University groups that study grasping need a five-finger robotic hand, about the size of a person's, that can close on everyday objects. It spends its first months on a desk, on its own stand, held upright, at 45° or level. Later it goes on an arm that leaves almost no room behind the wrist. The rooms are dry and clean. Students handle the hand daily, so unpowered fingers must give way when pushed. Laboratory staff must be able to replace worn parts with hand tools.

The control cabinet exists. It has eight current-limited motor channels at 6 V, counts two-channel encoders fed with 5 V, and takes one cable with a 37-way D-sub plug.

We expect to sell 10 a year. The maker is a small precision engineering firm. It has printing, sheet metal, turning, gear cutting and milling in house or nearby, and suppliers for castings, mouldings, springs, heat treatment, grinding, circuit boards and finishes.

| Target | Value |
|---|---|
| Length over all, wrist end to middle fingertip | at most 210 mm |
| Width of each of the four fingers | at most 22 mm |
| Mass of the hand | under 500 g |
| Mass with stand | at most 1.8 kg |
| Joints / separately commanded motions | 19 / 8 |
| Short push at a straight fingertip | 4 N |
| Object held in a full grasp | 0.3 kg |
| Bend of a finger's middle joint | at least 100° |
| Closing time, unloaded | at most 1 s |
| Angle between index and little finger, spread | at least 35° |
| Thumb's turn across the palm | at least 100° |
| Motor power, lasting | 5 W |
| Pull on the cable | 50 N |
| Foot of the stand | within 200 × 200 mm |
| Selling price without cabinet | €15,000 |

**Design reasoning**

**1. Sharing eight motions among nineteen joints**

A motor at every joint would need 19 channels, and the cabinet has eight. I give one motor to the curl of each finger, one to the spread of the fingers, and three to the thumb: opposition, swing and curl. Ropes and links move the other joints.

The load cases are:
- 4 N at a straight fingertip, for a short time.
- 0.3 kg in a full grasp, which is 60 g or 0.59 N a digit, for as long as the user likes.
- A sideways knock on a fingertip. I take 10 N.

**2. Where the motors go**

With a 185 mm hand, the length limit leaves 25 mm behind the wrist. A 17.4 mm motor and a 10.5 mm reducer end to end need 28 mm, so the drives go inside the hand. A motor lying across its finger joint fails on the same sum, against a width of 22 mm. So the motor lies along the proximal segment, and a crown gear turns the drive through 90°.

All eight motors are the same 15 mm coreless type with an encoder. At lasting torque each draws 0.4 A × 0.4/1.55 = 0.10 A, so eight take about 5 W at 6 V.

**3. A reducer that fits inside the joint and can be pushed back**

A worm would lock the finger. I use spur and crown teeth throughout:
- Motor pinion to crown gear, 8 to 80 teeth, module 0.2: 10:1.
- Two planetary stages with suns of 11 teeth, planets of 22 and one shared internal gear of 55, module 0.3: 5 × 7 = 35:1.

Two ordinary planetary stages with these teeth give 36:1, but their output is a carrier shut in between the cheeks. Here the internal gear is the output, and its tang is pinned and screwed into the next segment.

| Axis | Stall × ratio | After gear losses | Lasting |
|---|---|---|---|
| Seven reducers, 350:1 | 0.54 N m | 0.41 N m | 0.105 N m |
| Spread, 400:1 | 0.62 N m | 0.53 N m | 0.14 N m |

The speed is 12,900 × 6/350 = 221°/s, so 112° takes 0.51 s. The 1 s limit would allow up to about 690:1, so size sets the ratio, not speed. A ratio of 450:1, reached by the crown alone, would take a crown 23 mm across, and the finger is 18.5 mm deep.

At stall the slow stage passes 0.465 N m through three planets at 8.25 mm, or 19 N a mesh. Suns and planets are therefore hardened 42CrMo4.

**4. Three joints from one motor**

The motor drives the middle joint. A 0.6 mm stainless rope links it to the knuckle over pitch radii of 7 and 10 mm. A 0.4 mm rope links it to the end joint over 5 and 7 mm. The ranges become 78.4°, 112° and 80°. A rod between cranks would lose lever toward both ends of a 112° swing, down to cos 56° = 0.56, while the ropes keep their ratio.

For one radian at the middle joint, the loaded point of a straight fingertip moves 0.7 × 95.5 + 50.5 + 5/7 × 20.5 = 132 mm. The push is 0.54/0.132 = 4.1 N before gear losses and 3.1 N after them.

If the proximal segment is blocked, the knuckle rope carries 0.54/0.007 = 77 N, and it breaks at 290 N. Its idler has a pitch diameter of 10.2 mm, 17 rope diameters. That is little above the 15 it needs, and the rope also bends both ways, so I treat it as a wearing part.

**5. Bearings at the finger roots**

A 10 N knock puts 10 × 95.5/15.8 = 60 N on each knuckle bearing. A 2 × 4 mm bearing is rated at 40 N static, and a 2 × 6 mm one at 98 N. The roots get the larger size. On the knuckle rope's side, each finger's knuckle and middle joint have phosphor bronze bushes of that size instead: the rope's 77 N becomes 100 N at the ratio that the fingertip push needs, more than the ball bearing's 98 N. On a bush that is 100/(2 × 2.3) = 22 MPa, or 24 MPa at the middle joint, where the rope overhangs it; greased CuSn8 bushes are rated at about 40 MPa in slow swing. At the fingertip push the rope carries 29 N, and the bushes' friction takes about 29 × 0.15 × 1.7 = 7 N mm of 0.41 N m, under 2%; the test of the push will include it. The far side of the middle joint still has the small one, which must be replaced (section 12).

**6. Spreading three fingers together**

The middle finger is fixed. A motor across the wrist drives a toothed sector of 66 mm radius on the ring finger's root. Links and a rocker take the motion to the index and little fingers. With the hand on edge, the index finger's weight works against that of the other two. At an estimated 73 g a finger, the motor must hold 0.72 N × 0.045 m × (1 + 2 - 0.87) = 0.07 N m, against 0.14 N m lasting. An object's 0.59 N at each straight fingertip adds 0.59 × 0.0955 × 2.13 = 0.12 N m. The sum, 0.19 N m, is more than the motor can hold, so the spread drive needs about 560:1.

**7. The thumb's root**

Opposition turns about an axis along the palm, and swing about one square to it, 22 mm away. Both use the finger's gears, with the internal gear pinned by a lug. A third bearing under the wrist supports the long opposition axis.

**8. Making ten a year within the price**

The price rules out moulds and dies: even the fingertips come to only 50 a year. It also rules out bought precision reducers, seven to a hand, so milled, hobbed and broached gears with the same teeth serve all seven joints. The four fingers share every piece beyond their roots.

- Structure: aluminium 6061-T6, milled or turned, then anodised. Flat pieces are cut from taped sheet.
- Gear housings, thumb root and fork, sector, links and rope clamps: 7075-T6.
- Crown gears: 60° tooth spaces cut with a pointed mill. Their base pitch matches the 20° pinion, so no face-gear cutter is needed.
- Internal gears: broached, with the tips shortened to 0.7 module.
- Link pins, bushes and thrust washer: phosphor bronze.
- Base, post and strut: bright 6061-T6. The base has about 347 cm³, or 0.94 kg. In steel it would weigh 2.7 kg and break the limit.
- Bought: motors with pinions, bearings, dowels, needle rollers, screws, ropes with nipples, sockets, O-rings, feet and the stand's clamps.

**9. Getting the wires through moving joints**

Each finger's six-wire ribbon passes through the middle of its knuckle, where the curl axis and any spread axis cross, so both motions bend it little. Behind the moving roots it stands on edge in a bow, which gives slack. Eight ribbons plug into one junction board. From there 34 cores run in an 8 mm cable to the cabinet's 37-way D-sub plug: 16 for motors, 16 for encoder channels and two for the 5 V supply.

**10. Assembly**

1. Press in bearings, the rope side's bushes, planet pins and joint shafts; bond the suns into their carriers and crowns.
2. Load each reducer between its cheeks over a pilot pin, choose the bush that sets the mesh, and slide the motor in from the rear.
3. Add the middle segment, fingertip, idler, motor cup and root.
4. With the finger straight in a jig, pull each rope end to 10 N and clamp it.
5. Link the fingers and set them on the palm plate; add the thumb unit, wrist block, board, cable and sector.
6. Plug in the ribbons, close the back plate, fit the foot plate and screw the hand to the stand.

**11. Service**

- Set screws hold the seven reducer motors. Once its rear is uncovered, a motor slides out and the gears stay in place. In a finger, the knuckle rope must be slackened first.
- Every rope end has its own clamp, so a jig, a spring scale and a screwdriver restore tension. The knuckle ropes' clamps lie under the back plate, which comes off with a hex key.

**12. Check against the brief**

- Length: met, 188 mm with the foot plate.
- Finger width: met, 19.5 mm over the idler hub.
- Hand mass: missed. The budget was 470 g, but the pieces add up to about 515 g, with the larger root bearings and the thick plates of the middle segments. More than 15 g must come off: the wrist block, thumb block, back plate and fingertips need pockets, and their stiffness has to be worked out.
- Mass with stand: met without the clamps, 1.53 kg by the budget and about 1.58 kg by that sum. The clamps have 0.22 kg left: they must be weighed, or the buyer asked whether they count.
- Joints and motions: met, 19 and 8.
- Fingertip push: missed after losses, 3.1 N; to be measured. The seven reducers need finer teeth for at least 350 × 4/3.08 = 455:1, where closing takes 0.66 s, and up to 2% more for the bushes' friction; measured losses and tooth strength must confirm that ratio. The knuckle rope's 77 N then becomes 100 N, which the bronze bushes on its side of the knuckle and the middle joint are there to carry. At its 55° of wrap the idler's ball bearing would take 92 N of its 98 N, so it must be a stronger one.
- 0.3 kg grasp: to be tested, and missed in two poses. On edge with straight fingers, the spread drive is too weak at 400:1. A straight finger needs about all its lasting torque. With the thumb wide open and level, opposition carries 0.59 N × 0.107 m = 0.063 N m plus the thumb's own weight, an estimated 0.05 N m. That is 0.11 N m against 0.105 lasting, so it can't hold there for long. The ratio that the push needs would give 0.105 × 455/350 = 0.14 N m, enough here too.
- Middle joint: met, 112° on all four fingers.
- Closing time: met by calculation, 0.51 s.
- Spread: met, about 44°.
- Thumb's turn: met, 120°. The controller must keep the swing above -7° at 100° of opposition and above 9° at 120°. It must also keep the unopposed thumb off the spread index finger.
- Motor power: about 5 W, with no margin; to be tested.
- Cable pull: to be tested.
- Giving way when pushed: to be tested at the higher ratio, which makes a finger harder to push back.
- Stand's three positions: met. Its foot is 180 × 180 mm, within the limit. Upright, a sideways push of 4 N at a fingertip may tip it. With the hand level, 4 N down on a fingertip can tip it, so the base has holes for bench screws. Four pan-head wood screws, 3.5 × 20 mm, come with the stand, and so do two screw clamps of 50 mm reach for desks that can't be drilled. Its instructions have the screws or the clamps fitted before the hand goes on; 50 N on the cable would also drag a loose stand, which weighs only 15.5 N with the hand on it.
- Mounting on the arm: open. Only the 2.8 mm foot plate lies behind the wrist, and the cable leaves at the side, but the adapter isn't in the model yet. It needs the arm's flange dimensions from the buyer.
- Hand-tool service: to be tested on the ropes. Bearings and bushes are pressed in, so they must be supplied fitted in spare pieces, and that exchange tried too.
- Price: not costed; this must be done before release. Shared finger pieces, common gear teeth and no moulds serve it.

Two more points stay open. The gears are open to dust: the rooms are clean, but the buyer must say whether the grasped objects are. A 10 N sideways knock puts 36 N on the middle joint's small bearing, rated 40 N, before rope tension is added. The fingertip rope's setting adds about 18 N, so a 2 × 6 mm bearing must go in there.

The model below still has 350:1 reducers, the 400:1 spread drive, the weaker bearings and no such pockets. All hold up its release. It also leaves out the stand's wood screws and clamps, which are packed loose and aren't counted in the masses above.

design.py (build123d, millimetres) builds the pieces and their assembly, and ends with product, the parts list, where each made piece names the folder of its shop programs. Part 1 of 3:

FILE: design.py
"""Five-finger research hand, 19 joints and 8 motors, on its desk stand."""

from collections import defaultdict, namedtuple
from contextlib import contextmanager
from math import acos, atan2, cos, degrees, hypot, radians, sin, tan

from build123d import *


# Palm coordinates: origin in the middle knuckle, x toward the thumb, y toward the back, z along the fingers.
# A digit's pieces have the same axes, with the origin in their joint; they curl about +x.

# ---- Axes and ranges
KNUCKLES = {"index": (20, -10), "middle": (0, 0), "ring": (-20, -10), "little": (-40, -25)}
PROXIMAL, MIDDLE, DISTAL, DIP_BACK = 45, 30, 25, 2
PIP_RANGE, SPREAD_RANGE = 112, 15
THUMB_AXIS, THUMB_Z, THUMB_OFFSET, METACARPAL, THUMB_TWIST = (17.5, -11), -75, 22, 42, 45
OPPOSITION_Z, OPPOSITION_RANGE, SWING_RANGE = -56.5, 120, (-10, 67)  # the swing works from -10 to 60, and homes 7 further open
# Under 3 degrees of swing the thumb lies against the spread index finger unless it is opposed; the controller must keep it out of that corner.
STOP_OVER = 0.3  # degrees from the open end of the spread and of the thumb's root joints to their stops

# ---- Pose
CURL = {"index": 0, "middle": 0, "ring": 5, "little": 6, "thumb": 0}
SPREAD, OPPOSITION, SWING = 15, 0, 67

# ---- Pins, bearings and screws
PIN, PIN_BOND, PIN_SLIP, PIN_RUN = 1.99, 2.01, 2, 2.03  # a 2 mm needle roller or h8 dowel, and the holes that hold it, slide on it and turn on it
PIN_POSITION = 0.02  # the zone for holes in which several pins go home at once
PIN_PRESS = 2  # for the turned pins of planets and links
SHAFT_L, THUMB_SHAFT_L = 17.8, 19.8  # hardened needle rollers, DIN 5402
SHAFT_SEAT, SHAFT_COLLAR = 2.015, 0.3  # a digit's two shafts are pressed into the pulley plate up to a collar, which the bearing then shuts in
# A ball bearing's outer ring is pressed up to a lip; its inner ring slides on the pin, and a land bears on it
Bearing = namedtuple("Bearing", "piece d width seat lip land")
SMALL = Bearing("Bearing", 4, 1.2, 3.995, 3.4, 2.7)  # 672, static rating 40 N
LARGE = Bearing("Large bearing", 6, 2.3, 5.995, 5.4, 3.1)  # 692, static rating 98 N
ROPE_BUSH = LARGE._replace(piece="Rope bush")  # bronze, in a 692's seat on the knuckle rope's side of a finger's knuckle and middle joint: the rope pulls 100 N there at 455:1
ROOT_BEARING = LARGE._replace(lip=4.5)  # both axes of a finger's root: a stalled grasp puts 55 N on a spread pivot's, 15 N across the fingertip 88 N on a knuckle's
SWING_BEARING = LARGE._replace(lip=SMALL.lip)  # the thumb's root and the rocker have 692s too; the lip behind this one is also the seat of a crown bush
RECESS_D = 7.4  # room for a 692 that stands proud of its cheek
IDLER_BEARING = LARGE._replace(seat=6.02)  # an idler hangs on its bearing alone, so both rings are set with retaining compound
LEAD_IN, LAND_H, END_PLAY = 0.3, 0.15, 0.05
PITCH = {1.6: 0.35, 2: 0.4, 2.5: 0.45, 3: 0.5, 6: 1}
CLEARANCE = {1.6: 1.8, 2: 2.2, 2.5: 2.8, 6: 6.6}
COUNTERSINK, SUNK_HEAD = {1.6: 3.6, 2: 4.5, 6: 13.44}, {1.6: 3, 2: 4.5, 6: 13.44}  # ISO 7046 and ISO 10642
CAP_BORE, CAP_DEPTH = 3.2, 1.8  # ISO 4762 M1.6

# ---- Motor 1516 with encoder; its ribbon leaves from a flat on the encoder's cap
MOTOR_D, MOTOR_L, MOTOR_SEAT, MOTOR_CAP, MOTOR_FLAT = 15, 17.4, 15.05, 2.4, 6.3
MOTOR_BOSS, MOTOR_HOLES, MOTOR_SHAFT = 6, 5, 1.5
MOTOR_X, MOTOR_FACE, WALL_FACE = 0.5, -13, -10.4  # from the joint that it drives
GRIP_Z, CUP_GRIP_Z, GRIP_ANGLE = -14.6, 19.6, 50  # set screws hold the motor, so that it comes out without the gears
MOTOR_SCREW_SEAT, MOTOR_SCREW_BORE, MOTOR_SCREW_ANGLE = -11.4, 3.3, 60  # the spread motor is screwed by its face

# ---- Gears: 80/8 x 5 x 7 = 350, greased
# At stall a slow planet's mesh carries 19 N: 1,040 MPa on the flanks of sun and planet, which are hardened, and 470 on the internal gear's
MODULE, SHIFT, BACKLASH = 0.3, 0.3, 0.02
SUN_Z, PLANET_Z, RING_Z, SECTOR_Z = 11, 22, 55, 440
RING_ADDENDUM = 0.7  # in modules: the internal gear's tips are shortened, so that they stay on the planets' involutes
ORBIT = MODULE * (SUN_Z + PLANET_Z) / 2
FIXED_PLANETS, CARRIED_PLANETS = (90, 210, 330), (0, 120, 240)
SUN_BORE, GEAR_LEAD, SOCKET_PILOT, BUSH_D = 2.02, 0.15, 2.7, 4.6
PLANET_W, CARRIER_W, CARRIER_D, CARRIER_WINDOW, RING_W, RING_R = 1.8, 1.2, 13.4, 3, 4.9, 9.2
SLOW_X, RING_X, CARRIER_X, FAST_X, CROWN_X = -5.75, -5.7, -3.85, -2.6, -0.75  # left faces, along the joint's shaft
PLANET_PIN_SEAT, PLANET_PIN_L, PLANET_PIN_HEAD, PLANET_PIN_BORE = 2.015, 3.75, (2.6, 0.4), 2.7  # the head stops it 0.2 short of the carrier
LUG_R, LUG_PINS, LUG_EYE = 10.2, (49, 76), 1.55  # the thumb root's internal gears are pinned by a lug

# ---- Crown stage: the crown's 30 degree flanks have the base pitch of the motor's 20 degree pinion; contact ratio 1.2
CROWN_MODULE, CROWN_ANGLE, PINION_Z, CROWN_Z = 0.2, 30, 8, 80
PINION_SHIFT, PINION_TIP_D, PINION_SPAN = 0.35, 2.12, (3.2, 5.3)  # from the motor's face
CROWN_MESH_R = CROWN_MODULE * CROWN_Z / 2 * cos(radians(20)) / cos(radians(CROWN_ANGLE))
CROWN_PITCH_X = MOTOR_X + CROWN_MESH_R * PINION_Z / CROWN_Z
CROWN_TIP_X, CROWN_ROOT_X = round(CROWN_PITCH_X - 0.2, 2), round(CROWN_PITCH_X + 0.31, 2)
CROWN_RELIEF = ((-0.6, 0.02), (0.6, 0.075))  # the tooth spaces sink inward and outward, so that the teeth bear in their middle
CROWN_R, CROWN_INNER_R, CROWN_WEB, CROWN_HUB_D = 9, 8.35, (1.9, 2.5), 5.4
CROWN_WINDOW, CROWN_WINDOWS = 4, 6

# ---- Finger section
LEFT, RIGHT, PALM, BACK, EDGE = -7.8, 8.8, -8.5, 10, 1
CHEEKS, CHEEK_R, STOP_Z = (-5.8, 4.7), 9.6, 5
SEAM, PIP_BEARING_X = -20, -8.45
CUP_REAR, CUP_FLOOR, WINDOW_Z, SIDE_WINDOW, BACK_WINDOW = 10.7, 12.8, 18, 10, 9
CUP_SCREWS = [(-5.6, 7.6), (6.8, -6.5)]
EAR_R, EAR_GAP, EAR_OUT = 3.2, (-4.8, 4.4), (-6.9, 6.2)
EAR_HUB, EAR_HUB_Z, EAR_FILLET = 3.2, 2.6, 1.6  # the ears thicken inward round their pins
LEAD_SLOT, LEAD_SLOT_Z = (10, 3.4), 15.5
FLOOR_SLOT, FLOOR_SLOT_Y = (8, 4.4), 3.7  # on the back side, where the palm plate's prong never comes

# ---- Ropes, stainless and prestretched. Each has one nipple, crimped on its middle at the bench, and two long ends; each end lies under a clamp of its own.
# With the digit straight in a jig, each end is pulled to 10 N by a spring scale, clamped and trimmed; the same sets the zero and takes up stretch
KNUCKLE_ROPE = 0.6  # 7 x 7 x 7, for wheels from 15 diameters, breaks at 290 N; it carries 77 N when the motor stalls against a blocked proximal segment
TIP_ROPE = 0.4  # 7 x 7, breaks at 115 N; it carries up to 27 N
KNUCKLE_PITCH_R, PIP_PITCH_R, DRUM_PITCH_R, DIP_PITCH_R, IDLER_PITCH_R = 10, 7, 5, 7, 5.1
GRIPPING_X, OPENING_X, GROOVE_W = -8.55, -9.55, 0.7  # each strand of the knuckle rope has its own plane and grooves; they cross 0.4 apart
GROOVES = [(round(x - GROOVE_W / 2, 2), round(x + GROOVE_W / 2, 2)) for x in (OPENING_X, GRIPPING_X)]
LEDGE_X, SHELF_X = GROOVES[0][0], GROOVES[1][0]  # the floors of their ways round the pulley plate's drum
OPEN_RIM, SHELF_START, DRUM_FLAT, DRUM_FLAT_R = (140, 380), 280, 5.6, 2.5  # the rope changes its plane where it spans the plate's window
ROPE_FLOOR, ROPE_TOP = 6.1, 7.3  # the fingertip rope runs between these faces
ROPE_WAY, ROPE_BED, ROOT_BED = 1.1, 0.3, 0.45  # a clamp that is screwed home squeezes its rope by a quarter, and holds 150 N or more
DRUM_NIPPLE, KNUCKLE_NIPPLE, NIPPLE_PLAY = (1.5, 2.5, 0.5), (2, 1.9, 0.55), 0.05  # across, long, and from the rope to its end
DRUM_ANCHOR, PLATE_ANCHOR = 320, 30  # the nipple keys its rope to the drum, at an angle that the rope covers at any curl
MOUTH_BORE, MOUTH_R = 2.05, 1  # where a rope turns across the finger it goes into a hole with a rounded mouth
MOUTH_D = MOUTH_BORE + 2 * MOUTH_R + 0.15
IDLER_Z, IDLER_R, IDLER_X, IDLER_HUB = -13.5, 5.9, (-10.3, -7.95), (3.7, -10.5)
IDLER_STUB, IDLER_BEARING_X = 1.98, IDLER_X[1] - LARGE.width

# ---- Middle segment and fingertip
PULLEY_PLATE_X, SIDE_PLATE_X, PLATE_STEP, PLATE_R, PLATE_Y = (-10.3, -8), (7.5, 9), 0.5, 7.5, (-6, 8)
FENCE_R = 8  # the side plate's far end is centred on the end joint, and keeps the rope on the fingertip's pulley at any curl
PLATE_WINDOW, PLATE_WINDOWS, PLATE_HOLES, PLATE_RECESS = 7.4, [(1, 6.2), (1, 22.4)], [(1.4, 14.5), (5.8, 16)], 6.4
PLATE_SCREWS, TANG_PIN = [(-3.8, 19), (5.4, 12.5)], (-3.6, 15)
TANG_TOP, TANG_END, FRAME_FLOOR, FRAME_WALL = 0.5, 21.6, 2, -5.4
PIP_ROOM, DIP_ROOM = 10.2, 8.2
TIP_X, TIP_R, TIP_SHOULDER, TIP_HOLE, TIP_EDGE = (LEFT, 8.2), 7.6, 8.4, 9, 1.5
TIP_MID, TIP_BACK = sum(TIP_X) / 2, BACK - DIP_BACK
CLAMP_L, CLAMP_W, CLAMP_T, CLAMP_PITCH, CLAMP_SINK = 10.4, 5.6, 1.2, 5, 1.6
TIP_BACK_CLAMP_Z, TIP_SIDE_CLAMP, TIP_ROPE_X, TIP_ROPE_TURN = 14.5, (0.6, 12.2), 6.4, 2.5
TIP_MOUTH, TIP_LEAVE = (TIP_SIDE_CLAMP[0], 8.1), 116
PIP_COLLAR_X, DIP_COLLAR_X = (round(x - END_PLAY - SHAFT_COLLAR, 2) for x in (PIP_BEARING_X, TIP_X[0]))  # where the shafts' collars seat on the pulley plate

# ---- Finger roots
KNUCKLE_R, KNUCKLE_X, KNUCKLE_HUB = 10.5, (-10.3, -7.9), (3.5, -7.1)
RIB_GAP = (268, 325)  # the opening strand crosses to the root where the pulley's rib and inner flange are cut away
KNUCKLE_SCREWS, KNUCKLE_WINDOW, KNUCKLE_WINDOWS = [(5.5, -2.5), (5.5, 4.4), (-4.7, -5.6)], 5.4, [(1, -6.3), (0, 6.4), (-6.4, 0)]
REGISTER_D, REGISTER_X = 16.8, -8.2  # the pulley is centred on a spigot of the root
BRIDGE_Y, BRIDGE_Z, ROOT_WALL, HEEL_Y, HEEL_Z, TONGUE_R = (3.6, 7.3), (-4.6, 6.5), (6.4, 9), (-7.5, -3.7), -8.2, 3
LEVER_T, LEVER_HALF, LEVER_WAIST, ROPE_Z, HEEL_BULGE = 3.4, 6.4, -17.8, -10.3, (5, -9.4)
ROOT_CLAMPS = [(-3.2, ROPE_Z), (3.2, ROPE_Z)]  # the first holds the knuckle rope's opening strand, the second its gripping strand
ROOT_MOUTH, GUIDE_X, GUIDE_HALF = (-0.75, ROPE_Z), -6.2, 2.65  # both strands come in through a guide on the lever's edge
LOW_WAY, FREE_WAY = ROOT_MOUTH[0] - MOUTH_BORE / 2, -0.8  # the floors where a strand passes free under the other one's clamp
PAD_W, PAD_T, PAD_Z, BOW_Y = 5, 0.8, -7.8, 4.4  # the ribbon is stuck to a square of foam tape on top of the clamps; nothing pinches it
LEVER_PINS = {"index": [22], "ring": [22, 30], "little": [15]}
LEVER_WINDOWS = {"index": [(0, -17.8, 4.4)], "middle": [(0.8, -19.5, 3), (0.8, -24.8, 5)]}  # the last leaves a wall round the rocker's bearing
SECTOR_POSTS, MIDDLE_POSTS, POST_D = [(-5.7, -20.5), (-5.7, -27)], [(-4.7, -20.4), (3, -41)], 4.6
COLLAR_D, COLLAR_Y, PIVOT_PROUD = 3.6, (-7, 8), 2.65

# ---- Spread drive: the links, the rocker and the sector lie between the plates
ROCKER_AT, ROCKER_ARM, SHORT_LINK, LONG_LINK = (0, -32), (4.75, 7.5), 17, 20
LINK_T, LINK_W, LINK_Y, ROCKER_Y, ROCKER_FOOT, LINK_BORE, LINK_PLAY = 1.4, 5.6, -4.9, -6.4, -8.15, 2.5, 0.1
SECTOR_T, SECTOR_SPAN, SECTOR_HEEL = 1.2, (-6.8, 11.6), (3.2, 3.8)
SECTOR_STEP = (-3.5, 0.6)  # its heel is thinner from here on, under the pivot's bearing
SECTOR_R = MODULE * SECTOR_Z / 2
SECTOR_WINDOWS, SECTOR_SLOT = [(1.5, -54.5, 13), (0.6, -41, 10.5), (0.8, -31, 6.5), (1, -23.5, 5), (0, -17, 3.6)], ((-3, 1.5), (-13.6, -5.6))
SPREAD_BEARING, SPREAD_Y, SPREAD_FLOOR = 10, -1.5, -3
SPREAD_HUB_X, SPREAD_HUB_BORE, SPREAD_PINION_X, WASHER_T = (-0.9, 9), 4.2, 10.6, 0.6  # along its shaft, as in a finger's joint

# ---- Palm
PALM_PLATE_Y, BACK_PLATE_Y, WRIST_Z = (-9.7, -7.7), (8.7, 10.7), (-85, -66)
STRUT_X, STRUT_SCREWS = -5.5, [(side * 6.4, z) for side in (-1, 1) for z in (-68.3, -82.2)]
THUMB_BLOCK_SCREWS, WRIST_LUG_SCREW, WRIST_BACK_SCREWS = [(21, -46.8), (14, -58)], (-20, -65), [(3.6, -76), (-24, -81.8)]
THUMB_BLOCK_DOWELS, WRIST_DOWEL, DOWEL_DEPTH = [(14.5, -47), (21, -58)], (8.6, -74.6), 3.2  # with the spread pinion's pin they locate both blocks on the back plate
WRIST_SIDE = 12.5
SPACER_AT, SPACER_SPIGOT = (-31, -65.3), 3
FOOT_SCREWS, FOOT_T = [(3.6, 5.2), (9.6, 5.2)], 2.8
FOOT_BEARING = LARGE._replace(seat=6.3)  # the third on its axis: it centres itself on the thumb root in a wide seat, and the compound cures round it
FITTING_AT, FITTING_SLOPE, FITTING_Y, FITTING_SCREW, CABLE_D = (-40.2, -55.7), 22, -1.35, 3.4, 8
FITTING_X, FITTING_BACK, SLEEVE_D, SLEEVE_L, SET_SCREW_X = (-17.5, 2.4), 6.1, 9.5, 12, -11  # sheath and rubber sleeve are bonded in, and a set screw grips them

# ---- Junction board: a keyed socket for each motor's ribbon, and one for the main cable
BOARD_EDGE = [(-22, -65.6), (-13.6, -65.6), (-12.3, -64.3), (10.4, -64.3), (10.4, -44.3), (-10.5, -44.3), (-13.6, -41.2), (-22, -41.2)]
BOARD_Y, BOARD_T, BOARD_SCREWS = 0.3, 1, [(-1.3, -50.3), (-1.3, -61.5)]
SOCKETS = dict(zip(("ring", "index", "little", "middle", "spread", "thumb", "thumb opposition", "thumb swing"), [(x, z) for z in (-46.8, -51.6, -56.4, -61.2) for x in (-8.6, 5.4)]))
SOCKET_H, RIBBON_T, RIBBON_PITCH = 2, 0.39, 0.8  # JST SUR, 6 ways, for AWG 32
MAIN_SOCKET, MAIN_MOUTH, MAIN_ROWS, MAIN_PITCH, CORE_D = (-17.7, -53.4), 2.6, (1.5, 3.3), 1, 0.7  # JST SHD, 2 x 20 ways, for AWG 28
MAIN_WAYS = [k for k in range(20) if k not in (0, 14, 19)]  # the pairs of ways that have cores, counted from the fingers
PLUG_AT, PLUG_TURN, PLUG_W, PLUG_T, PLUG_L = (-225, -75), 30, 70, 16, 45  # on the desk

# ---- Thumb
DECK, KEEL, THUMB_CHEEK_R, THUMB_ROOT_R, BLOCK_CHEEK = -10.5, 9.6, 8.6, 8.3, 6.9
DECK_LUG, DECK_LUG_HALF, HORN_REACH, HORN_W = 11.8, 4.5, 16, 4  # opposition homes where a horn on the lug meets the wrist block's side, flat on flat: 38 N at stall
SHAFT_FLOOR, SHAFT_VENT, FOOT_STUB = -8.1, 1.5, 1.98  # the opposition shaft stops on this floor, short of the motor; the root's lower journal is part of it
FORK_X, FORK_GAP, FORK_HALF, FORK_EDGE, FORK_SCREW, FLANGE_T = (-9.6, 10.6), (-8, 9), 9, 1.2, 6.85, 4
FORK_BODY, FORK_SLOT_Z, FORK_WAY = (METACARPAL + MOTOR_FACE - MOTOR_L, METACARPAL + SEAM), 15.5, 6
FORK_GRIPS, FORK_GRIP_ANGLE = (15.3, 19.5), -30  # two set screws on the motor's rear, beside the cap screw in that corner
FORK_SCREWS, FORK_PLATE_SCREWS = [(MOTOR_X + FORK_SCREW, side * FORK_SCREW) for side in (-1, 1)], [(side * 6, 13.1) for side in (-1, 1)]

# ---- Stand: origin on the desk under the post
HAND_AT = (-STRUT_X, 66.5, 155)
BASE_HALF, BASE_T, BASE_BEVEL, BASE_CORNER, BASE_TURN, POST_OFFSET, FOOT_H = 90, 12, 10, 12.5, -20, 45, 3
BASE_HOLES, POST_PIN_Y, FEET = 76.5, 9, [(sx * 66, sy * 82) for sx in (-1, 1) for sy in (-1, 1)]
POST_HALF, POST_HEAD, POST_SHOULDER, PIVOT_H, HEAD_R, SLOT_W, SLOT_FLOOR = 10, 6, 27, 33, 15, 6.2, 16.5
PIVOT_D, INDEX_R, INDEX_D, INDEX_STEPS, BLADE_W, STRUT_HEAD_T = 5, 11.5, 3, (90, 135, 180), 6, 2.5
BASE_TOP, TILT_RANGE = FOOT_H + BASE_T, INDEX_STEPS[-1] - INDEX_STEPS[0]
STOP_PIN, STOP_PIN_L, STOP_PRESS, STOP_ANGLE, STOP_FLOOR = 3, 5, 2.98, 340, 0.7  # a pin in the post runs in a groove of the strut, and ends the tilt both ways
O_RING, O_GROOVE = (14, 1.5), (6.9, 8.9, 1.1)  # two dry O-rings, squeezed by a fifth, brake the tilt with about 1 N m; the hand weighs 0.45 N m at most

X, Y, Z = Vector(1, 0, 0), Vector(0, 1, 0), Vector(0, 0, 1)
CUT, KEEP = Mode.SUBTRACT, Mode.INTERSECT


# ---- Sketching and drilling

def polar(r, angle, centre=(0, 0)):
    return centre[0] + r * cos(radians(angle)), centre[1] + r * sin(radians(angle))


def turned(point, angle, centre=(0, 0)):
    return polar(hypot(*point), degrees(atan2(point[1], point[0])) + angle, centre)


def bearing_to(a, b):
    return degrees(atan2(b[1] - a[1], b[0] - a[0]))


def outline(*corners):
    """A face through corners (u, v), or (u, v, radius) where they are rounded."""
    points, ends = [Vector(c[0], c[1]) for c in corners], []
    for k, corner in enumerate(corners):
        p = points[k]
        a, b = (points[k - 1] - p).normalized(), (points[(k + 1) % len(points)] - p).normalized()
        r, half = corner[2] if len(corner) > 2 else 0, acos(a.dot(b)) / 2
        ends.append((p + a * (r / tan(half)), p + (a + b).normalized() * (r / sin(half) - r), p + b * (r / tan(half))) if r else (p,))
    edges = []
    for end, following in zip(ends, ends[1:] + ends[:1]):
        if len(end) > 1:
            edges.append(Edge.make_three_point_arc(*end))
        if (following[0] - end[-1]).length > 1e-6:
            edges.append(Edge.make_line(end[-1], following[0]))
    face = Face(Wire(edges))
    return face if face.normal_at().Z > 0 else -face


def oblong(u, v, radius=0):
    return outline((u[0], v[0], radius), (u[1], v[0], radius), (u[1], v[1], radius), (u[0], v[1], radius))


def discs(d, *centres, mode=Mode.ADD):
    with Locations(*centres):
        Circle(d / 2, mode=mode)


def arc_slot(r, start, end, width, centre=(0, 0)):
    SlotArc(Edge.make_three_point_arc(*[polar(r, a, centre) for a in (start, (start + end) / 2, end)]), width)


def round_off(sketch, radius, *spots):
    """Rounds the sketch's corners nearest to these spots."""
    fillet([sketch.vertices().sort_by_distance(spot)[0] for spot in spots], radius)


@contextmanager
def along(axis, start, end, mode=Mode.ADD):
    """A sketch, extruded from start to end. Along X it is drawn in (y, z), along Y in (x, z), along Z in (x, y)."""
    low, high = sorted((start, end))
    plane = Plane.YZ.offset(low) if axis is X else Plane.XZ.offset(-high) if axis is Y else Plane.XY.offset(low)
    with BuildSketch(plane) as sketch:
        yield sketch
    extrude(sketch.sketch, high - low, dir=plane.z_dir, mode=mode)


def spot(axis, level, u, v):
    return Vector(level, u, v) if axis is X else Vector(u, level, v) if axis is Y else Vector(u, v, level)


def sink(axis, start, way, profile, centres):
    """Cuts a round hole of this (radius, depth) profile at each centre."""
    face = Plane.XZ * outline((0, 0), *profile, *([(0, profile[-1][1])] if profile[-1][0] else []))
    cutter = Solid.revolve(face, 360, Axis.Z)
    add([Plane(spot(axis, start, *c), z_dir=axis * way) * cutter for c in centres], mode=CUT)


def holes(axis, start, end, d, *centres):
    sink(axis, start, 1 if end > start else -1, [(d / 2, 0), (d / 2, abs(end - start))], centres)


def blind(axis, start, end, d, *centres):
    depth = abs(end - start)
    sink(axis, start, 1 if end > start else -1, [(d / 2, 0), (d / 2, depth), (0, depth + 0.3 * d)], centres)


def tapped(axis, start, end, d, *centres):
    """A blind thread, with its tap drill run on by two pitches."""
    depth, core = abs(end - start), (d - PITCH[d]) / 2
    floor = depth + 2 * PITCH[d]
    sink(axis, start, 1 if end > start else -1, [(d / 2, 0), (d / 2, depth), (core, depth), (core, floor), (0, floor + 0.6 * core)], centres)


def seats(axis, start, end, d, *centres, lead=LEAD_IN):
    """A bore with a lead-in, for a bearing or a motor."""
    sink(axis, start, 1 if end > start else -1, [(d / 2 + lead, 0), (d / 2, lead), (d / 2, abs(end - start))], centres)


def bearing_seats(axis, start, end, kind, *centres, depth=None):
    """A seat as deep as the bearing is wide, and the hole through its lip."""
    seats(axis, start, start + (depth or kind.width) * (1 if end > start else -1), kind.seat, *centres)
    holes(axis, start, end, kind.lip, *centres)


def lands(axis, start, way, *centres, kind=SMALL):
    """Raised rings that bear on a bearing's inner ring alone."""
    with along(axis, start, start + way * LAND_H):
        discs(kind.land, *centres)


def bearing_recess(axis, face, way, centre):
    """Takes the bearing that stands proud of a reducer's left cheek; the land is on its floor."""
    floor = face + way * (LEFT - PIP_BEARING_X)
    holes(axis, face, floor, RECESS_D, centre)
    lands(axis, floor, -way, centre, kind=LARGE)


def rope_mouth(face, floor, way, centre):
    """A counterbore along X from a face down to a floor, and the rounded mouth of the rope's hole in that floor."""
    deep, r = abs(floor - face), MOUTH_BORE / 2
    sink(X, face - way, way, [(MOUTH_D / 2, 0), (MOUTH_D / 2, 1 + deep), (r, 1 + deep, MOUTH_R), (r, 1.5 + deep + MOUTH_R)], [centre])


def fan(start, end, r=20):
    """All that lies between two directions, within half this radius at least."""
    return outline((0, 0), *[polar(r, start + (end - start) * k / 4) for k in range(5)])


def slanted(mouth, d, depth):
    """A hole that goes in against the z of this plane."""
    add(mouth.offset(-depth) * Solid.make_cylinder(d / 2, depth + d), mode=CUT)


def countersunk(axis, start, end, d, *centres):
    head, shank = COUNTERSINK[d] / 2, CLEARANCE[d] / 2
    sink(axis, start, 1 if end > start else -1, [(head, 0), (shank, head - shank), (shank, abs(end - start))], centres)


def turn_profile(*profile):
    """Revolves a closed (radius, z) profile about Z."""
    with BuildSketch(Plane.XZ) as section:
        add(outline(*profile))
    revolve(section.sketch, Axis.Z)


def gear_outline(teeth, shift, module=MODULE, angle=20, thinner=BACKLASH, tip=1, root=1.25, only=None):
    """Involute teeth, the first on +x. only: the range of teeth of a sector."""
    pitch_r, pressure = module * teeth / 2, radians(angle)
    base_r, tip_r, root_r = pitch_r * cos(pressure), pitch_r + module * (tip + shift), pitch_r - module * (root - shift)

    def half(r):
        at_r = acos(min(base_r / r, 1))
        return 90 / teeth + degrees((2 * shift * module * tan(pressure) - thinner) / (2 * pitch_r) + tan(pressure) - pressure - tan(at_r) + at_r)

    foot_r, edges, corners = max(base_r, root_r), [], []
    for k in only or range(teeth):
        up, down = ([Vector(polar(r, 360 * k / teeth + side * half(r))) for r in (root_r, foot_r, (foot_r + tip_r) / 2, tip_r)] for side in (-1, 1))
        for flank in (up, down):
            edges.append(Edge.make_three_point_arc(*flank[1:]))
            if foot_r > root_r:
                edges.append(Edge.make_line(*flank[:2]))
        edges.append(Edge.make_three_point_arc(up[3], polar(tip_r, 360 * k / teeth), down[3]))
        corners.append((up[0], down[0]))
    if only:
        corners.append((Vector(0, 0), Vector(0, 0)))
    edges += [Edge.make_line(a[1], b[0]) for a, b in zip(corners, corners[1:] + corners[:1])]
    face = Face(Wire.combine(edges)[0])
    return face if face.normal_at().Z > 0 else -face


def sun_socket():
    """A sun gear's own teeth serve as its spline: it slides in with 0.03 of play, and is bonded flush with the far face."""
    return gear_outline(SUN_Z, SHIFT, thinner=BACKLASH - 0.03, tip=1.05, root=1.2)


def ring_teeth():
    return gear_outline(RING_Z, -SHIFT, thinner=-BACKLASH, tip=1.25, root=RING_ADDENDUM)


# ---- Gears

def crown_profile(spread):
    """(radius, z) round the outside, from the end on the side of the teeth. z is the joint's x."""
    hub = CROWN_HUB_D / 2
    long_hub = [(hub, CROWN_WEB[1]), (hub, SPREAD_HUB_X[1])] if spread else []
    return [(hub, SPREAD_HUB_X[0] if spread else CROWN_X), (hub, CROWN_WEB[0]), (CROWN_INNER_R, CROWN_WEB[0]), (CROWN_INNER_R, CROWN_TIP_X),
            (CROWN_R, CROWN_TIP_X), (CROWN_R, CROWN_WEB[1]), *long_hub]


def crown_gear(spread):
    profile, depth = crown_profile(spread), CROWN_ROOT_X - CROWN_TIP_X + 0.1
    start, end, half = profile[0][1], profile[-1][1], depth * tan(radians(CROWN_ANGLE))
    # 60 degree tooth spaces, cut with a pointed mill
    vee = Plane.YZ.offset(CROWN_MESH_R) * outline((0, CROWN_ROOT_X), (-half, CROWN_ROOT_X - depth), (half, CROWN_ROOT_X - depth))
    inward, outward = (Solid.extrude(vee, (run, 0, sunk)) for run, sunk in CROWN_RELIEF)
    with BuildPart() as crown:
        turn_profile((0, start), *profile, (0, end))
        with PolarLocations(0, CROWN_Z):
            add(inward.fuse(outward), mode=CUT)
        with along(Z, start, CROWN_WEB[1], CUT):
            add(sun_socket())
        if spread:
            holes(Z, end, CROWN_WEB[1], SPREAD_HUB_BORE, (0, 0))
        else:
            holes(Z, *CROWN_WEB, CROWN_WINDOW, *[polar((CROWN_HUB_D / 2 + CROWN_INNER_R) / 2, 360 * k / CROWN_WINDOWS) for k in range(CROWN_WINDOWS)])
    return crown.part


def make_crown_gear():
    return crown_gear(False)


def make_spread_crown_gear():
    return crown_gear(True)


def thrust_ring(length):
    """It takes the thrust of a crown gear's teeth. Its length is chosen, in steps of 0.02, to set the mesh"""
    with BuildPart() as ring:
        turn_profile((PIN_RUN / 2 + GEAR_LEAD, 0), (BUSH_D / 2, 0), (BUSH_D / 2, length), (PIN_RUN / 2, length), (PIN_RUN / 2, GEAR_LEAD))
    return ring.part


def make_crown_bush():
    return thrust_ring(CHEEKS[1] - CROWN_WEB[1])


def make_thrust_washer():
    return thrust_ring(WASHER_T)


def make_rope_bush():
    """It is pressed into a ball bearing's seat, and turns on the pin itself."""
    bore, r, w, edge = PIN_RUN / 2, ROPE_BUSH.d / 2, ROPE_BUSH.width, GEAR_LEAD
    with BuildPart() as bush:
        turn_profile((bore, 0), (r - edge, 0), (r, edge), (r, w - edge), (r - edge, w), (bore, w))
    return bush.part


def spur_gear(teeth, shift, width, bore):
    with BuildPart() as gear:
        with along(Z, 0, width):
            add(gear_outline(teeth, shift))
        seats(Z, 0, width, bore, (0, 0), lead=GEAR_LEAD)
    return gear.part


def make_sun_gear():
    """The second stage's; it is bonded into the carrier."""
    return spur_gear(SUN_Z, SHIFT, CARRIER_X + CARRIER_W - SLOW_X, SUN_BORE)


def make_first_sun_gear():
    return spur_gear(SUN_Z, SHIFT, CROWN_WEB[1] - FAST_X, SUN_BORE)


def make_spread_pinion():
    return spur_gear(SUN_Z, SHIFT, SPREAD_PINION_X - SPREAD_HUB_X[0], SUN_BORE)


def make_planet_gear():
    return spur_gear(PLANET_Z, -SHIFT, PLANET_W, PIN_RUN)


def make_planet_carrier():
    with BuildPart() as carrier:
        with along(Z, 0, CARRIER_W):
            Circle(CARRIER_D / 2)
            add(sun_socket(), mode=CUT)
        with along(Z, CARRIER_W, CARRIER_W + PLANET_W):
            discs(PIN, *[polar(ORBIT, a) for a in CARRIED_PLANETS])
        holes(Z, 0, CARRIER_W, CARRIER_WINDOW, *[polar(4.4, a + 60) for a in CARRIED_PLANETS])
    return carrier.part


def planet_pin_profile():
    (head_d, head_t), seat_r, r, cheek = PLANET_PIN_HEAD, PLANET_PIN_SEAT / 2, PIN / 2, CHEEKS[0] - LEFT
    return [(head_d / 2, 0), (head_d / 2, head_t), (seat_r, head_t), (seat_r, cheek - 0.1), (r, cheek), (r, PLANET_PIN_L - 0.2), (r - 0.2, PLANET_PIN_L)]


def make_planet_pin():
    with BuildPart() as pin:
        turn_profile((0, 0), *planet_pin_profile(), (0, PLANET_PIN_L))
    return pin.part


def make_internal_gear():
    """The output of a finger's reducer; its tang is pinned into the middle frame."""
    with BuildPart() as gear:
        with along(Z, 0, RING_W) as side:
            Circle(RING_R)
            add(oblong((PLATE_Y[0], TANG_TOP), (0, TANG_END)))
            round_off(side, 1.05, (TANG_TOP, RING_R))
            round_off(side, 3.1, (PLATE_Y[0], 7))
            add(ring_teeth(), mode=CUT)
        holes(Z, 0, RING_W, PIN_SLIP, TANG_PIN)
        holes(Z, 0, RING_W, 1.6, PLATE_SCREWS[0])
        holes(Z, 0, RING_W, 3.4, (-2.7, 11.2))
    return gear.part


def make_thumb_internal_gear():
    eyes = [polar(LUG_R, a) for a in LUG_PINS]
    with BuildPart() as gear:
        with along(Z, 0, RING_W) as side:
            Circle(RING_R)
            discs(2 * LUG_EYE, *eyes)
            make_hull(side.edges())
        with along(Z, 0, RING_W, CUT):
            add(ring_teeth())
        holes(Z, 0, RING_W, PIN_BOND, *eyes)
    return gear.part


# ---- Finger

def motor_seat(rear):
    """Bore and pilot for a motor, which comes in from the rear."""
    seats(Z, rear, MOTOR_FACE, MOTOR_SEAT, (MOTOR_X, 0))
    holes(Z, MOTOR_FACE, WALL_FACE, MOTOR_BOSS + 0.02, (MOTOR_X, 0))


def grip_plane(z, angle, above):
    """Where a set screw's top lies, so far above the motor's can."""
    return Plane((*polar(MOTOR_D / 2 + above, angle, (MOTOR_X, 0)), z), x_dir=Z, z_dir=(*polar(1, angle), 0))


def grip_hole(z, angle=GRIP_ANGLE):
    slanted(grip_plane(z, angle, 4), 2, 4.3)


def reducer_holes(right, left_kind, right_kind=SMALL):
    """A bearing seat in each cheek, and the seats of the fixed planets' pins in the left one."""
    pins = [polar(ORBIT, a) for a in FIXED_PLANETS]
    bearing_seats(X, LEFT, CHEEKS[0], left_kind, (0, 0), depth=PIP_BEARING_X + left_kind.width - LEFT)
    bearing_seats(X, right, CHEEKS[1], right_kind, (0, 0))
    holes(X, LEFT, CHEEKS[0], PIN_PRESS, *pins)
    holes(X, LEFT, LEFT + PLANET_PIN_HEAD[1], PLANET_PIN_BORE, *pins)


def section(edge=(EDGE, EDGE, 0, 0), left=LEFT, right=RIGHT, palm=PALM, back=BACK):
    """A link's section; edge: the chamfers at back left, back right, palm right and palm left."""
    a, b, c, d = edge
    corners = [(left, back - a), (left + a, back), (right - b, back), (right, back - b), (right, palm + c), (right - c, palm), (left + d, palm), (left, palm + d)]
    return outline(*dict.fromkeys(corners))


def curl_housing():
    """The front half of a proximal segment: motor wall, two cheeks, and the drum of the fingertip rope."""
    with along(X, LEFT, RIGHT) as side:
        add(oblong((PALM, BACK), (SEAM, STOP_Z)))
        Circle(CHEEK_R)
        add(oblong((-12, PALM), (SEAM, 12)), mode=CUT)
        round_off(side, 1.1, (8.2, STOP_Z))
    with along(X, ROPE_FLOOR, RIGHT, CUT):
        add(oblong((-12, 12), (WALL_FACE, 12)))
    with along(X, *CHEEKS, CUT):
        add(oblong((-12, 12), (WALL_FACE, 12)))
    with along(X, ROPE_FLOOR, ROPE_TOP):
        Circle(DRUM_PITCH_R - TIP_ROPE / 2)
    with along(X, ROPE_TOP, RIGHT, CUT):
        add(oblong((-12, 12), (-12, 12)))
    with along(Z, SEAM, 12, KEEP):
        add(section())
    reducer_holes(ROPE_TOP, LARGE)
    holes(X, ROPE_TOP, CHEEKS[1], DRUM_NIPPLE[0] + NIPPLE_PLAY, polar(DRUM_PITCH_R, DRUM_ANCHOR))
    grip_hole(GRIP_Z)


def make_gear_housing():
    with BuildPart() as housing:
        curl_housing()
        with along(X, IDLER_BEARING_X, LEFT):
            discs(IDLER_STUB, (0, IDLER_Z))
        lands(X, LEFT, -1, (0, IDLER_Z), kind=LARGE)
        motor_seat(SEAM)
        tapped(Z, SEAM, SEAM + 4.2, 1.6, *CUP_SCREWS)
    return housing.part


def make_motor_cup():
    front = PROXIMAL + SEAM
    with BuildPart() as cup:
        with along(X, *EAR_OUT) as ear:
            Circle(EAR_R)
            add(oblong((-EAR_R, EAR_R), (0, CUP_REAR)))
            add(oblong((PALM, BACK - EDGE), (CUP_REAR, CUP_FLOOR)))
            round_off(ear, 2.1, (-EAR_R, CUP_REAR), (EAR_R, CUP_REAR))
        with along(Y, -12, 12, CUT):
            left, right = EAR_GAP
            add(outline((-EAR_HUB, -12), (EAR_HUB, -12), (EAR_HUB, EAR_HUB_Z), (right, EAR_HUB_Z + right - EAR_HUB, EAR_FILLET), (right, CUP_REAR, EAR_FILLET),
                        (left, CUP_REAR, EAR_FILLET), (left, EAR_HUB_Z - left - EAR_HUB, EAR_FILLET), (-EAR_HUB, EAR_HUB_Z)))
        lands(X, EAR_OUT[0], -1, (0, 0), kind=LARGE)
        lands(X, EAR_OUT[1], 1, (0, 0), kind=LARGE)
        with along(Z, CUP_REAR, front):
            add(section())
        seats(Z, front, CUP_FLOOR, MOTOR_SEAT, (MOTOR_X, 0))
        holes(X, LEFT, RIGHT, PIN_BOND, (0, 0))
        holes(X, LEFT, RIGHT, SIDE_WINDOW, (0, WINDOW_Z))
        holes(Y, BACK, 0, BACK_WINDOW, (MOTOR_X, WINDOW_Z))
        with along(Y, PALM, 0, CUT):
            with Locations((MOTOR_X, LEAD_SLOT_Z)):
                SlotOverall(*LEAD_SLOT)
        with along(Z, CUP_REAR - EAR_FILLET, CUP_FLOOR, CUT):  # the ribbon leaves toward the knuckle's axes
            with Locations((0, FLOOR_SLOT_Y)):
                SlotOverall(*FLOOR_SLOT)
        holes(Z, CUP_REAR, front, CLEARANCE[1.6], *CUP_SCREWS)
        holes(Z, CUP_REAR - 1, CUP_REAR + CAP_DEPTH, CAP_BORE, *CUP_SCREWS)
        grip_hole(CUP_GRIP_Z)
    return cup.part


def sheave_profile(rim, pitch_r, faces):
    """(radius, z) round a wheel with a groove for each strand of the knuckle rope. z is the finger's x."""
    floor = pitch_r - KNUCKLE_ROPE / 2
    return [(rim, faces[0]), *[p for low, high in GROOVES for p in ((rim, low), (floor, low), (floor, high), (rim, high))], (rim, faces[1])]


def make_idler():
    hub, outer = IDLER_HUB
    with BuildPart() as idler:
        turn_profile((0, outer), (hub, outer), (hub, IDLER_X[0]), *sheave_profile(IDLER_R, IDLER_PITCH_R, IDLER_X), (0, IDLER_X[1]))
        bearing_seats(Z, IDLER_X[1], outer, IDLER_BEARING, (0, 0))
    return idler.part


def guide_outline(play=0):
    """The rope guide on a finger's root, in (y, z)."""
    return oblong(*[(c - GUIDE_HALF - play, c + GUIDE_HALF + play) for c in ROOT_MOUTH])


def make_knuckle_pulley():
    (hub, hub_x), (outer, inner), register = KNUCKLE_HUB, KNUCKLE_X, (REGISTER_D + 0.02) / 2
    with BuildPart() as pulley:
        turn_profile((0, outer), *sheave_profile(KNUCKLE_R, KNUCKLE_PITCH_R, KNUCKLE_X),
                     (register, inner), (register, REGISTER_X), (hub, REGISTER_X), (hub, hub_x), (0, hub_x))
        bearing_seats(Z, hub_x, outer, ROOT_BEARING, (0, 0))
        holes(Z, outer, inner, KNUCKLE_WINDOW, *KNUCKLE_WINDOWS)
        with along(Z, REGISTER_X, inner, CUT):  # room for the root's rope guide
            add(guide_outline(0.2))
        with along(Z, GROOVES[0][1], inner, CUT):
            add(fan(*RIB_GAP))
            Circle(KNUCKLE_PITCH_R - KNUCKLE_ROPE / 2, mode=CUT)
        countersunk(Z, outer, inner, 1.6, *KNUCKLE_SCREWS)
    return pulley.part


def plate_pins():
    return [(0, 0), (DIP_BACK, MIDDLE), TANG_PIN]


def shaft_profile(start, collar, kind):
    """(radius, z) along a joint's shaft, which reaches from one plate's outer face to the other's. z is the finger's x."""
    seat_r, r, land, face, end = SHAFT_SEAT / 2, PIN / 2, kind.land / 2, round(collar + SHAFT_COLLAR, 2), SIDE_PLATE_X[1]
    return [(seat_r - GEAR_LEAD, start), (seat_r, start + GEAR_LEAD), (seat_r, collar), (land, collar), (land, face), (r, face), (r, end - 0.2), (r - 0.2, end)]


def reducer_shaft_profile():
    return shaft_profile(PULLEY_PLATE_X[0], PIP_COLLAR_X, LARGE)


def tip_shaft_profile():
    return shaft_profile(PULLEY_PLATE_X[0] + PLATE_STEP, DIP_COLLAR_X, SMALL)


def joint_shaft(profile):
    with BuildPart() as shaft:
        turn_profile((0, profile[0][1]), *profile, (0, profile[-1][1]))
    return shaft.part


def make_reducer_shaft():
    return joint_shaft(reducer_shaft_profile())


def make_tip_shaft():
    return joint_shaft(tip_shaft_profile())


def oval_plate(outer, inner, fence=False):
    """Either side plate of a middle segment."""
    with along(X, outer, inner) as side:
        Circle(PLATE_R)
        add(oblong(PLATE_Y, (-3, MIDDLE + 7), 7))
        add(outline((0, 0), polar(PLATE_R, -5), (PLATE_Y[1], 5.7), (0, 6)))
        round_off(side, 6, (PLATE_Y[0], 4.5))
        if fence:
            discs(2 * FENCE_R + 0.1, (DIP_BACK, MIDDLE))
            round_off(side, 10, (PLATE_Y[1], MIDDLE - 5), (PLATE_Y[0], MIDDLE - 1))
    holes(X, outer, inner, PLATE_WINDOW, *PLATE_WINDOWS)
    countersunk(X, outer, inner, 1.6, *PLATE_SCREWS)


def drum_outline():
    """What the knuckle rope lies on in the pulley plate: round, but for a flat with rounded ends where it spans the window."""
    with BuildSketch(mode=Mode.PRIVATE) as drum:
        Circle(PIP_PITCH_R - KNUCKLE_ROPE / 2)
        add(Rot(0, 0, bearing_to((0, 0), PLATE_WINDOWS[0])) * oblong((DRUM_FLAT, 12), (-12, 12)), mode=CUT)
        fillet(drum.vertices().sort_by(Axis.Y)[-2:], DRUM_FLAT_R)
    return drum.sketch


def make_pulley_plate():
    """It holds the shafts of both joints and the tang's pin, and the knuckle rope wraps its near end."""
    (outer, inner), drum, (pip, dip, tang) = PULLEY_PLATE_X, drum_outline(), plate_pins()
    window, way = bearing_to(pip, PLATE_WINDOWS[0]), PIP_PITCH_R - KNUCKLE_ROPE / 2 + ROPE_WAY
    with BuildPart() as plate:
        oval_plate(outer, inner)
        holes(X, inner, PIP_COLLAR_X, PLATE_RECESS, pip)
        holes(X, inner, DIP_COLLAR_X, COLLAR_D, dip)
        with along(X, SHELF_X, inner, CUT) as ways:
            Circle(way)
            add(fan(*OPEN_RIM))
            add(drum, mode=CUT)
        with along(X, LEDGE_X, inner, CUT):  # deeper for the opening strand
            add(ways.sketch_local)
            add(fan(window, SHELF_START), mode=KEEP)
        with along(X, outer, outer + PLATE_STEP, CUT):
            add(oblong((-10, 10), (PLATE_WINDOWS[1][1], 40)))
            discs(PLATE_Y[1] - PLATE_Y[0] - 0.4, PLATE_WINDOWS[1], mode=CUT)
        holes(X, outer, inner, PIN_PRESS, pip, dip)
        holes(X, outer, inner, PIN_BOND, tang)
        holes(X, outer, inner, CLEARANCE[1.6], *PLATE_HOLES)
        holes(X, inner, LEDGE_X, KNUCKLE_NIPPLE[0] + NIPPLE_PLAY, polar(PIP_PITCH_R, PLATE_ANCHOR))
    return plate.part


def make_side_plate():
    """It slides off both shafts and the tang's pin."""
    inner, outer = SIDE_PLATE_X
    with BuildPart() as plate:
        oval_plate(outer, inner, fence=True)
        lands(X, inner, -1, *plate_pins()[:2])
        holes(X, outer, 0, PIN_SLIP, *plate_pins())
    return plate.part


def make_middle_frame():
    left, right, palm = PULLEY_PLATE_X[1], SIDE_PLATE_X[0], PLATE_Y[0]
    with BuildPart() as frame:
        with along(X, left, right):
            add(outline((BACK, STOP_Z + 0.1), (BACK, MIDDLE - STOP_Z - 0.1), (0, MIDDLE - STOP_Z - 0.1), (-3, 23.6), (palm, 23.6), (palm, 12), (-1, 9.9), (0, STOP_Z + 0.1)))
        with along(Z, 0, MIDDLE, KEEP):
            add(section((EDGE, EDGE, 0, 0), left, right, palm))
            add(oblong((FRAME_WALL, CHEEKS[1]), (FRAME_FLOOR, 12)), mode=CUT)
            add(oblong((RING_X - 0.02, RING_X + RING_W + 0.02), (-12, TANG_TOP)), mode=CUT)
        with along(X, left, right, CUT):
            Circle(PIP_ROOM)
            discs(2 * DIP_ROOM, (DIP_BACK, MIDDLE))
        with along(X, ROPE_FLOOR, right, CUT):  # the fingertip rope crosses here
            add(outline((-1.4, 5), (-1.7, 17.5, 6), (-5, 27), (9.1, 27), (3.2, 15, 6), (3.8, 5)))
        holes(X, left, right, PIN_SLIP, TANG_PIN)
        holes(X, left, RING_X, CLEARANCE[1.6], PLATE_SCREWS[0])
        tapped(X, right, right - 3.5, 1.6, PLATE_SCREWS[0])
        holes(X, left, right, 1.6, PLATE_SCREWS[1])
    return frame.part


def clamp_screws(centre, upright):
    return [(centre[0], centre[1] + s * CLAMP_PITCH / 2) if upright else (centre[0] + s * CLAMP_PITCH / 2, centre[1]) for s in (-1, 1)]


def tip_plan(inset=0):
    """The fingertip seen from its back."""
    left, right, end = TIP_X[0] + inset, TIP_X[1] - inset, DISTAL - inset
    return outline((left, -12), (right, -12), (right, 14, 30 - inset), (right - 2.4, end, 4.5 - inset), (left + 2.4, end, 4.5 - inset), (left, 14, 30 - inset))

def make_fingertip():
    with BuildPart() as tip:
        with along(Y, -10, TIP_BACK):
            add(tip_plan())
        chamfer(tip.edges().group_by(Axis.Y)[-1].filter_by(lambda e: e.center().Z > -11), TIP_EDGE)
        with along(X, *TIP_X, KEEP) as side:
            add(outline((TIP_BACK, -STOP_Z), (TIP_BACK, DISTAL), (-3.9, DISTAL, 9.6), (-TIP_R, 1.1), (0, -STOP_Z)))
            Circle(TIP_R)
            round_off(side, 1.1, (5.7, -STOP_Z))
        with along(X, ROPE_TOP, TIP_X[1], CUT):
            add(oblong((-12, 12), (-12, TIP_SHOULDER)))
        with along(X, ROPE_FLOOR, ROPE_TOP, CUT):
            add(oblong((-12, 12), (-12, TIP_SHOULDER)))
            Circle(DIP_PITCH_R - TIP_ROPE / 2, mode=CUT)
        holes(Y, TIP_BACK, -10, TIP_HOLE, (-0.5, 1))
        for face in (TIP_X[0], ROPE_TOP):
            bearing_seats(X, face, 0, SMALL, (0, 0))
        # One end of the rope lies under the clamp on the back
        with along(Y, TIP_BACK - CLAMP_SINK, TIP_BACK, CUT):
            with Locations((TIP_MID, TIP_BACK_CLAMP_Z)):
                RectangleRounded(CLAMP_W + 0.6, CLAMP_L + 0.6, 1.6)
        with along(Y, TIP_BACK - CLAMP_SINK - ROPE_BED, TIP_BACK, CUT):
            bend = TIP_ROPE_X - TIP_ROPE_TURN, TIP_BACK_CLAMP_Z - TIP_ROPE_TURN
            add(oblong((TIP_X[0], bend[0]), (TIP_BACK_CLAMP_Z - ROPE_WAY / 2, TIP_BACK_CLAMP_Z + ROPE_WAY / 2)))
            arc_slot(TIP_ROPE_TURN, 0, 90, ROPE_WAY, bend)
            add(oblong((TIP_ROPE_X - ROPE_WAY / 2, TIP_ROPE_X + ROPE_WAY / 2), (4.5, bend[1] + ROPE_WAY / 2), ROPE_WAY / 2 - 0.02))
        with along(X, TIP_X[0], TIP_X[0] + CLAMP_SINK, CUT):
            with Locations(TIP_SIDE_CLAMP):
                RectangleRounded(CLAMP_L + 0.6, CLAMP_W + 0.6, 1.6)
        with along(X, TIP_X[0], TIP_X[0] + CLAMP_SINK + ROPE_BED, CUT):
            add(oblong((-12, 12), (TIP_BACK_CLAMP_Z - ROPE_WAY / 2, TIP_BACK_CLAMP_Z + ROPE_WAY / 2)))
            add(oblong((TIP_SIDE_CLAMP[0] - ROPE_WAY / 2, TIP_SIDE_CLAMP[0] + ROPE_WAY / 2), (TIP_MOUTH[1], DISTAL)))
        # The other end goes across the tip, over two rounded mouths, to the clamp on its side
        holes(X, *TIP_X, MOUTH_BORE, TIP_MOUTH)
        rope_mouth(TIP_X[1], ROPE_FLOOR, -1, TIP_MOUTH)
        rope_mouth(TIP_X[0], TIP_X[0] + CLAMP_SINK + ROPE_BED, 1, TIP_MOUTH)
        tapped(Y, TIP_BACK - CLAMP_SINK, TIP_BACK - CLAMP_SINK - 3.3, 1.6, *clamp_screws((TIP_MID, TIP_BACK_CLAMP_Z), True))
        tapped(X, TIP_X[0] + CLAMP_SINK, TIP_X[0] + CLAMP_SINK + 3.3, 1.6, *clamp_screws(TIP_SIDE_CLAMP, False))
    return tip.part


def make_rope_clamp():
    with BuildPart() as clamp:
        with along(Z, 0, CLAMP_T):
            RectangleRounded(CLAMP_L, CLAMP_W, 1.4)
        countersunk(Z, CLAMP_T, 0, 1.6, *clamp_screws((0, 0), False))
    return clamp.part


def finger_root(finger):
    """The cross piece of a knuckle, open in its middle for the ribbon, with its lever."""
    fixed = finger == "middle"
    posts, post_top = {"middle": (MIDDLE_POSTS, BACK_PLATE_Y[0]), "ring": (SECTOR_POSTS, BRIDGE_Y[1])}.get(finger, ([], 0))
    tail = {"index": [(2.6, -25.2, 2.9), (-2.6, -25.2, 2.9)], "little": [],
            "ring": [(3, -33.2, 3), (-6.4, -33.2, 3), (-8.4, -28, 3), (-8.4, -19.5, 3)],
            "middle": [(5.7, -43.8, 2.6), (-1, -43.8, 2.6), (-7.4, -21.5, 3)]}[finger]
    with BuildPart() as root:
        with along(X, *ROOT_WALL):
            add(outline((BRIDGE_Y[1], BRIDGE_Z[0]), (BRIDGE_Y[1], BRIDGE_Z[1]), (BRIDGE_Y[0], BRIDGE_Z[1]), (HEEL_Y[1] - 0.3, 3.2, 2), (HEEL_Y[1] - 0.3, HEEL_Z), (0, HEEL_Z)))
        with along(X, LEFT, ROOT_WALL[1]):
            add(oblong(BRIDGE_Y, BRIDGE_Z))
            add(oblong((HEEL_Y[0], 0), (HEEL_Z, HEEL_Y[1])))
        with along(Y, *HEEL_Y) as tongue:
            add(outline((LEFT, HEEL_Z), (ROOT_WALL[1], HEEL_Z), (ROOT_WALL[1], HEEL_Y[1]), (TONGUE_R, HEEL_Y[1], 1.6), (TONGUE_R, TONGUE_R, TONGUE_R),
                        (-TONGUE_R, TONGUE_R, TONGUE_R), (-TONGUE_R, HEEL_Y[1], 1.6), (LEFT, HEEL_Y[1])))
        if not fixed:
            with along(Y, HEEL_Y[0], COLLAR_Y[0] + LAND_H, CUT):  # the pivot's bearing stands proud of the palm plate
                add(oblong((-12, 12), (HEEL_Y[1], 12)))
        with along(Y, HEEL_Y[0], 0):  # it takes the clamps' front screws
            add(outline((LEFT, HEEL_Z), (-HEEL_BULGE[0], HEEL_BULGE[1]), HEEL_BULGE, (ROOT_WALL[1], HEEL_Z)))
        with along(Y, -LEVER_T, 0):
            waist = LEVER_WAIST - 0.6 * (not tail)
            add(outline((LEFT, HEEL_Z), (ROOT_WALL[1], HEEL_Z), (LEVER_HALF, waist, 2), *tail, (-LEVER_HALF - 0.9 * bool(posts), waist, 2 * (not posts))))
        with along(X, REGISTER_X, GUIDE_X):
            add(guide_outline())
        # Side by side across the lever, each strand has a shallow bed under its own clamp and a deep way under the other one
        opening, gripping = (ROPE_Z - ROPE_WAY, ROPE_Z), (ROPE_Z, ROPE_Z + ROPE_WAY)
        for floor, across, way in ((-ROOT_BED, (GUIDE_X, 12), (opening[0], gripping[1])), (LOW_WAY, (GUIDE_X, 0), gripping), (FREE_WAY, (0, 12), opening)):
            with along(Y, floor, 0, CUT):
                add(oblong(across, way))
        holes(X, REGISTER_X, GUIDE_X, MOUTH_BORE, ROOT_MOUTH)
        rope_mouth(REGISTER_X, REGISTER_X, 1, ROOT_MOUTH)
        for x, z, d in LEVER_WINDOWS.get(finger, []):
            holes(Y, 0, -LEVER_T, d, (x, z))
        with along(X, -TONGUE_R, TONGUE_R, CUT):  # the ribbon lies over this edge in a fist
            add(outline((HEEL_Y[1], TONGUE_R - EDGE), (HEEL_Y[1], TONGUE_R), (HEEL_Y[1] - EDGE, TONGUE_R)))
        with along(X, REGISTER_X, LEFT):
            add(oblong(BRIDGE_Y, BRIDGE_Z))
            add(oblong((HEEL_Y[0], 0), (HEEL_Z, HEEL_Y[1])))
            Circle(REGISTER_D / 2, mode=KEEP)
        if posts:
            with along(Y, 0, post_top):
                discs(POST_D, *posts)
            tapped(Y, post_top, post_top - 4, 2 if fixed else 1.6, *posts)
        ends = (PALM_PLATE_Y[1], BACK_PLATE_Y[0]) if fixed else COLLAR_Y
        for face, end in zip((HEEL_Y[0], BRIDGE_Y[1]), ends) if fixed else [(BRIDGE_Y[1], COLLAR_Y[1] - LAND_H)]:
            with along(Y, face, end):
                Circle((POST_D if fixed else COLLAR_D) / 2)
        if not fixed:
            lands(Y, COLLAR_Y[0], 1, (0, 0), kind=LARGE)
            lands(Y, COLLAR_Y[1], -1, (0, 0), kind=LARGE)
        holes(Y, *ends, 2 if fixed else PIN_BOND, (0, 0))
        bearing_seats(X, *ROOT_WALL, ROOT_BEARING, (0, 0))
        tapped(X, REGISTER_X, REGISTER_X + 3.5, 1.6, *KNUCKLE_SCREWS)
        rear, front = zip(*[clamp_screws(c, True) for c in ROOT_CLAMPS])
        holes(Y, 0, -LEVER_T, 1.6, *rear)
        tapped(Y, 0, -LEVER_T, 1.6, *front)
        if fixed:
            bearing_seats(Y, -LEVER_T, 0, ROOT_BEARING, ROCKER_AT)
        else:
            holes(Y, 0, -LEVER_T, PIN_PRESS, *[(0, -arm) for arm in LEVER_PINS[finger]])
    return root.part


def make_index_root():
    return finger_root("index")


def make_middle_root():
    return finger_root("middle")


def make_ring_root():
    return finger_root("ring")


def make_little_root():
    return finger_root("little")


# ---- Spread linkage

def sector_ends():
    """The numbers of the sector's first and last tooth."""
    return [round((a - 90) * SECTOR_Z / 360) for a in SECTOR_SPAN]


def sector_teeth():
    first, last = sector_ends()
    return gear_outline(SECTOR_Z, -SHIFT, only=range(first - 10, last + 11))


def sector_corners():
    return [polar(SECTOR_R + 2, (k + side / 2) * 360 / SECTOR_Z) for k, side in zip(sector_ends(), (-1, 1))]


def sector_outline():
    left, right = sector_corners()
    return outline((-3.4, 3.8, 3.6), (-8.6, -19, 10), left, (3, -71), right, (*SECTOR_HEEL, 3.4))


def make_sector_arm():
    """Along -y from the ring finger's pivot; z points to the palm's front."""
    with BuildPart() as arm:
        with along(Z, -SECTOR_T, 0):
            add(sector_teeth())
            add(oblong((-12, 16), (-55, 6)))
            add(sector_outline(), mode=KEEP)
            add(oblong(*SECTOR_SLOT, 2.2), mode=CUT)
        with along(Z, -SECTOR_T, -SECTOR_STEP[1], CUT):
            add(oblong((-12, 12), (SECTOR_STEP[0], 12)))
        for x, y, d in SECTOR_WINDOWS:
            holes(Z, 0, -SECTOR_T, d, (x, y))
        holes(Z, 0, -SECTOR_T, COLLAR_D + 0.04, (0, 0))
        countersunk(Z, -SECTOR_T, 0, 1.6, *SECTOR_POSTS)
    return arm.part


def link_bar(length):
    with along(Z, 0, LINK_T):
        with Locations((length / 2, 0)):
            SlotCenterToCenter(length, LINK_W)
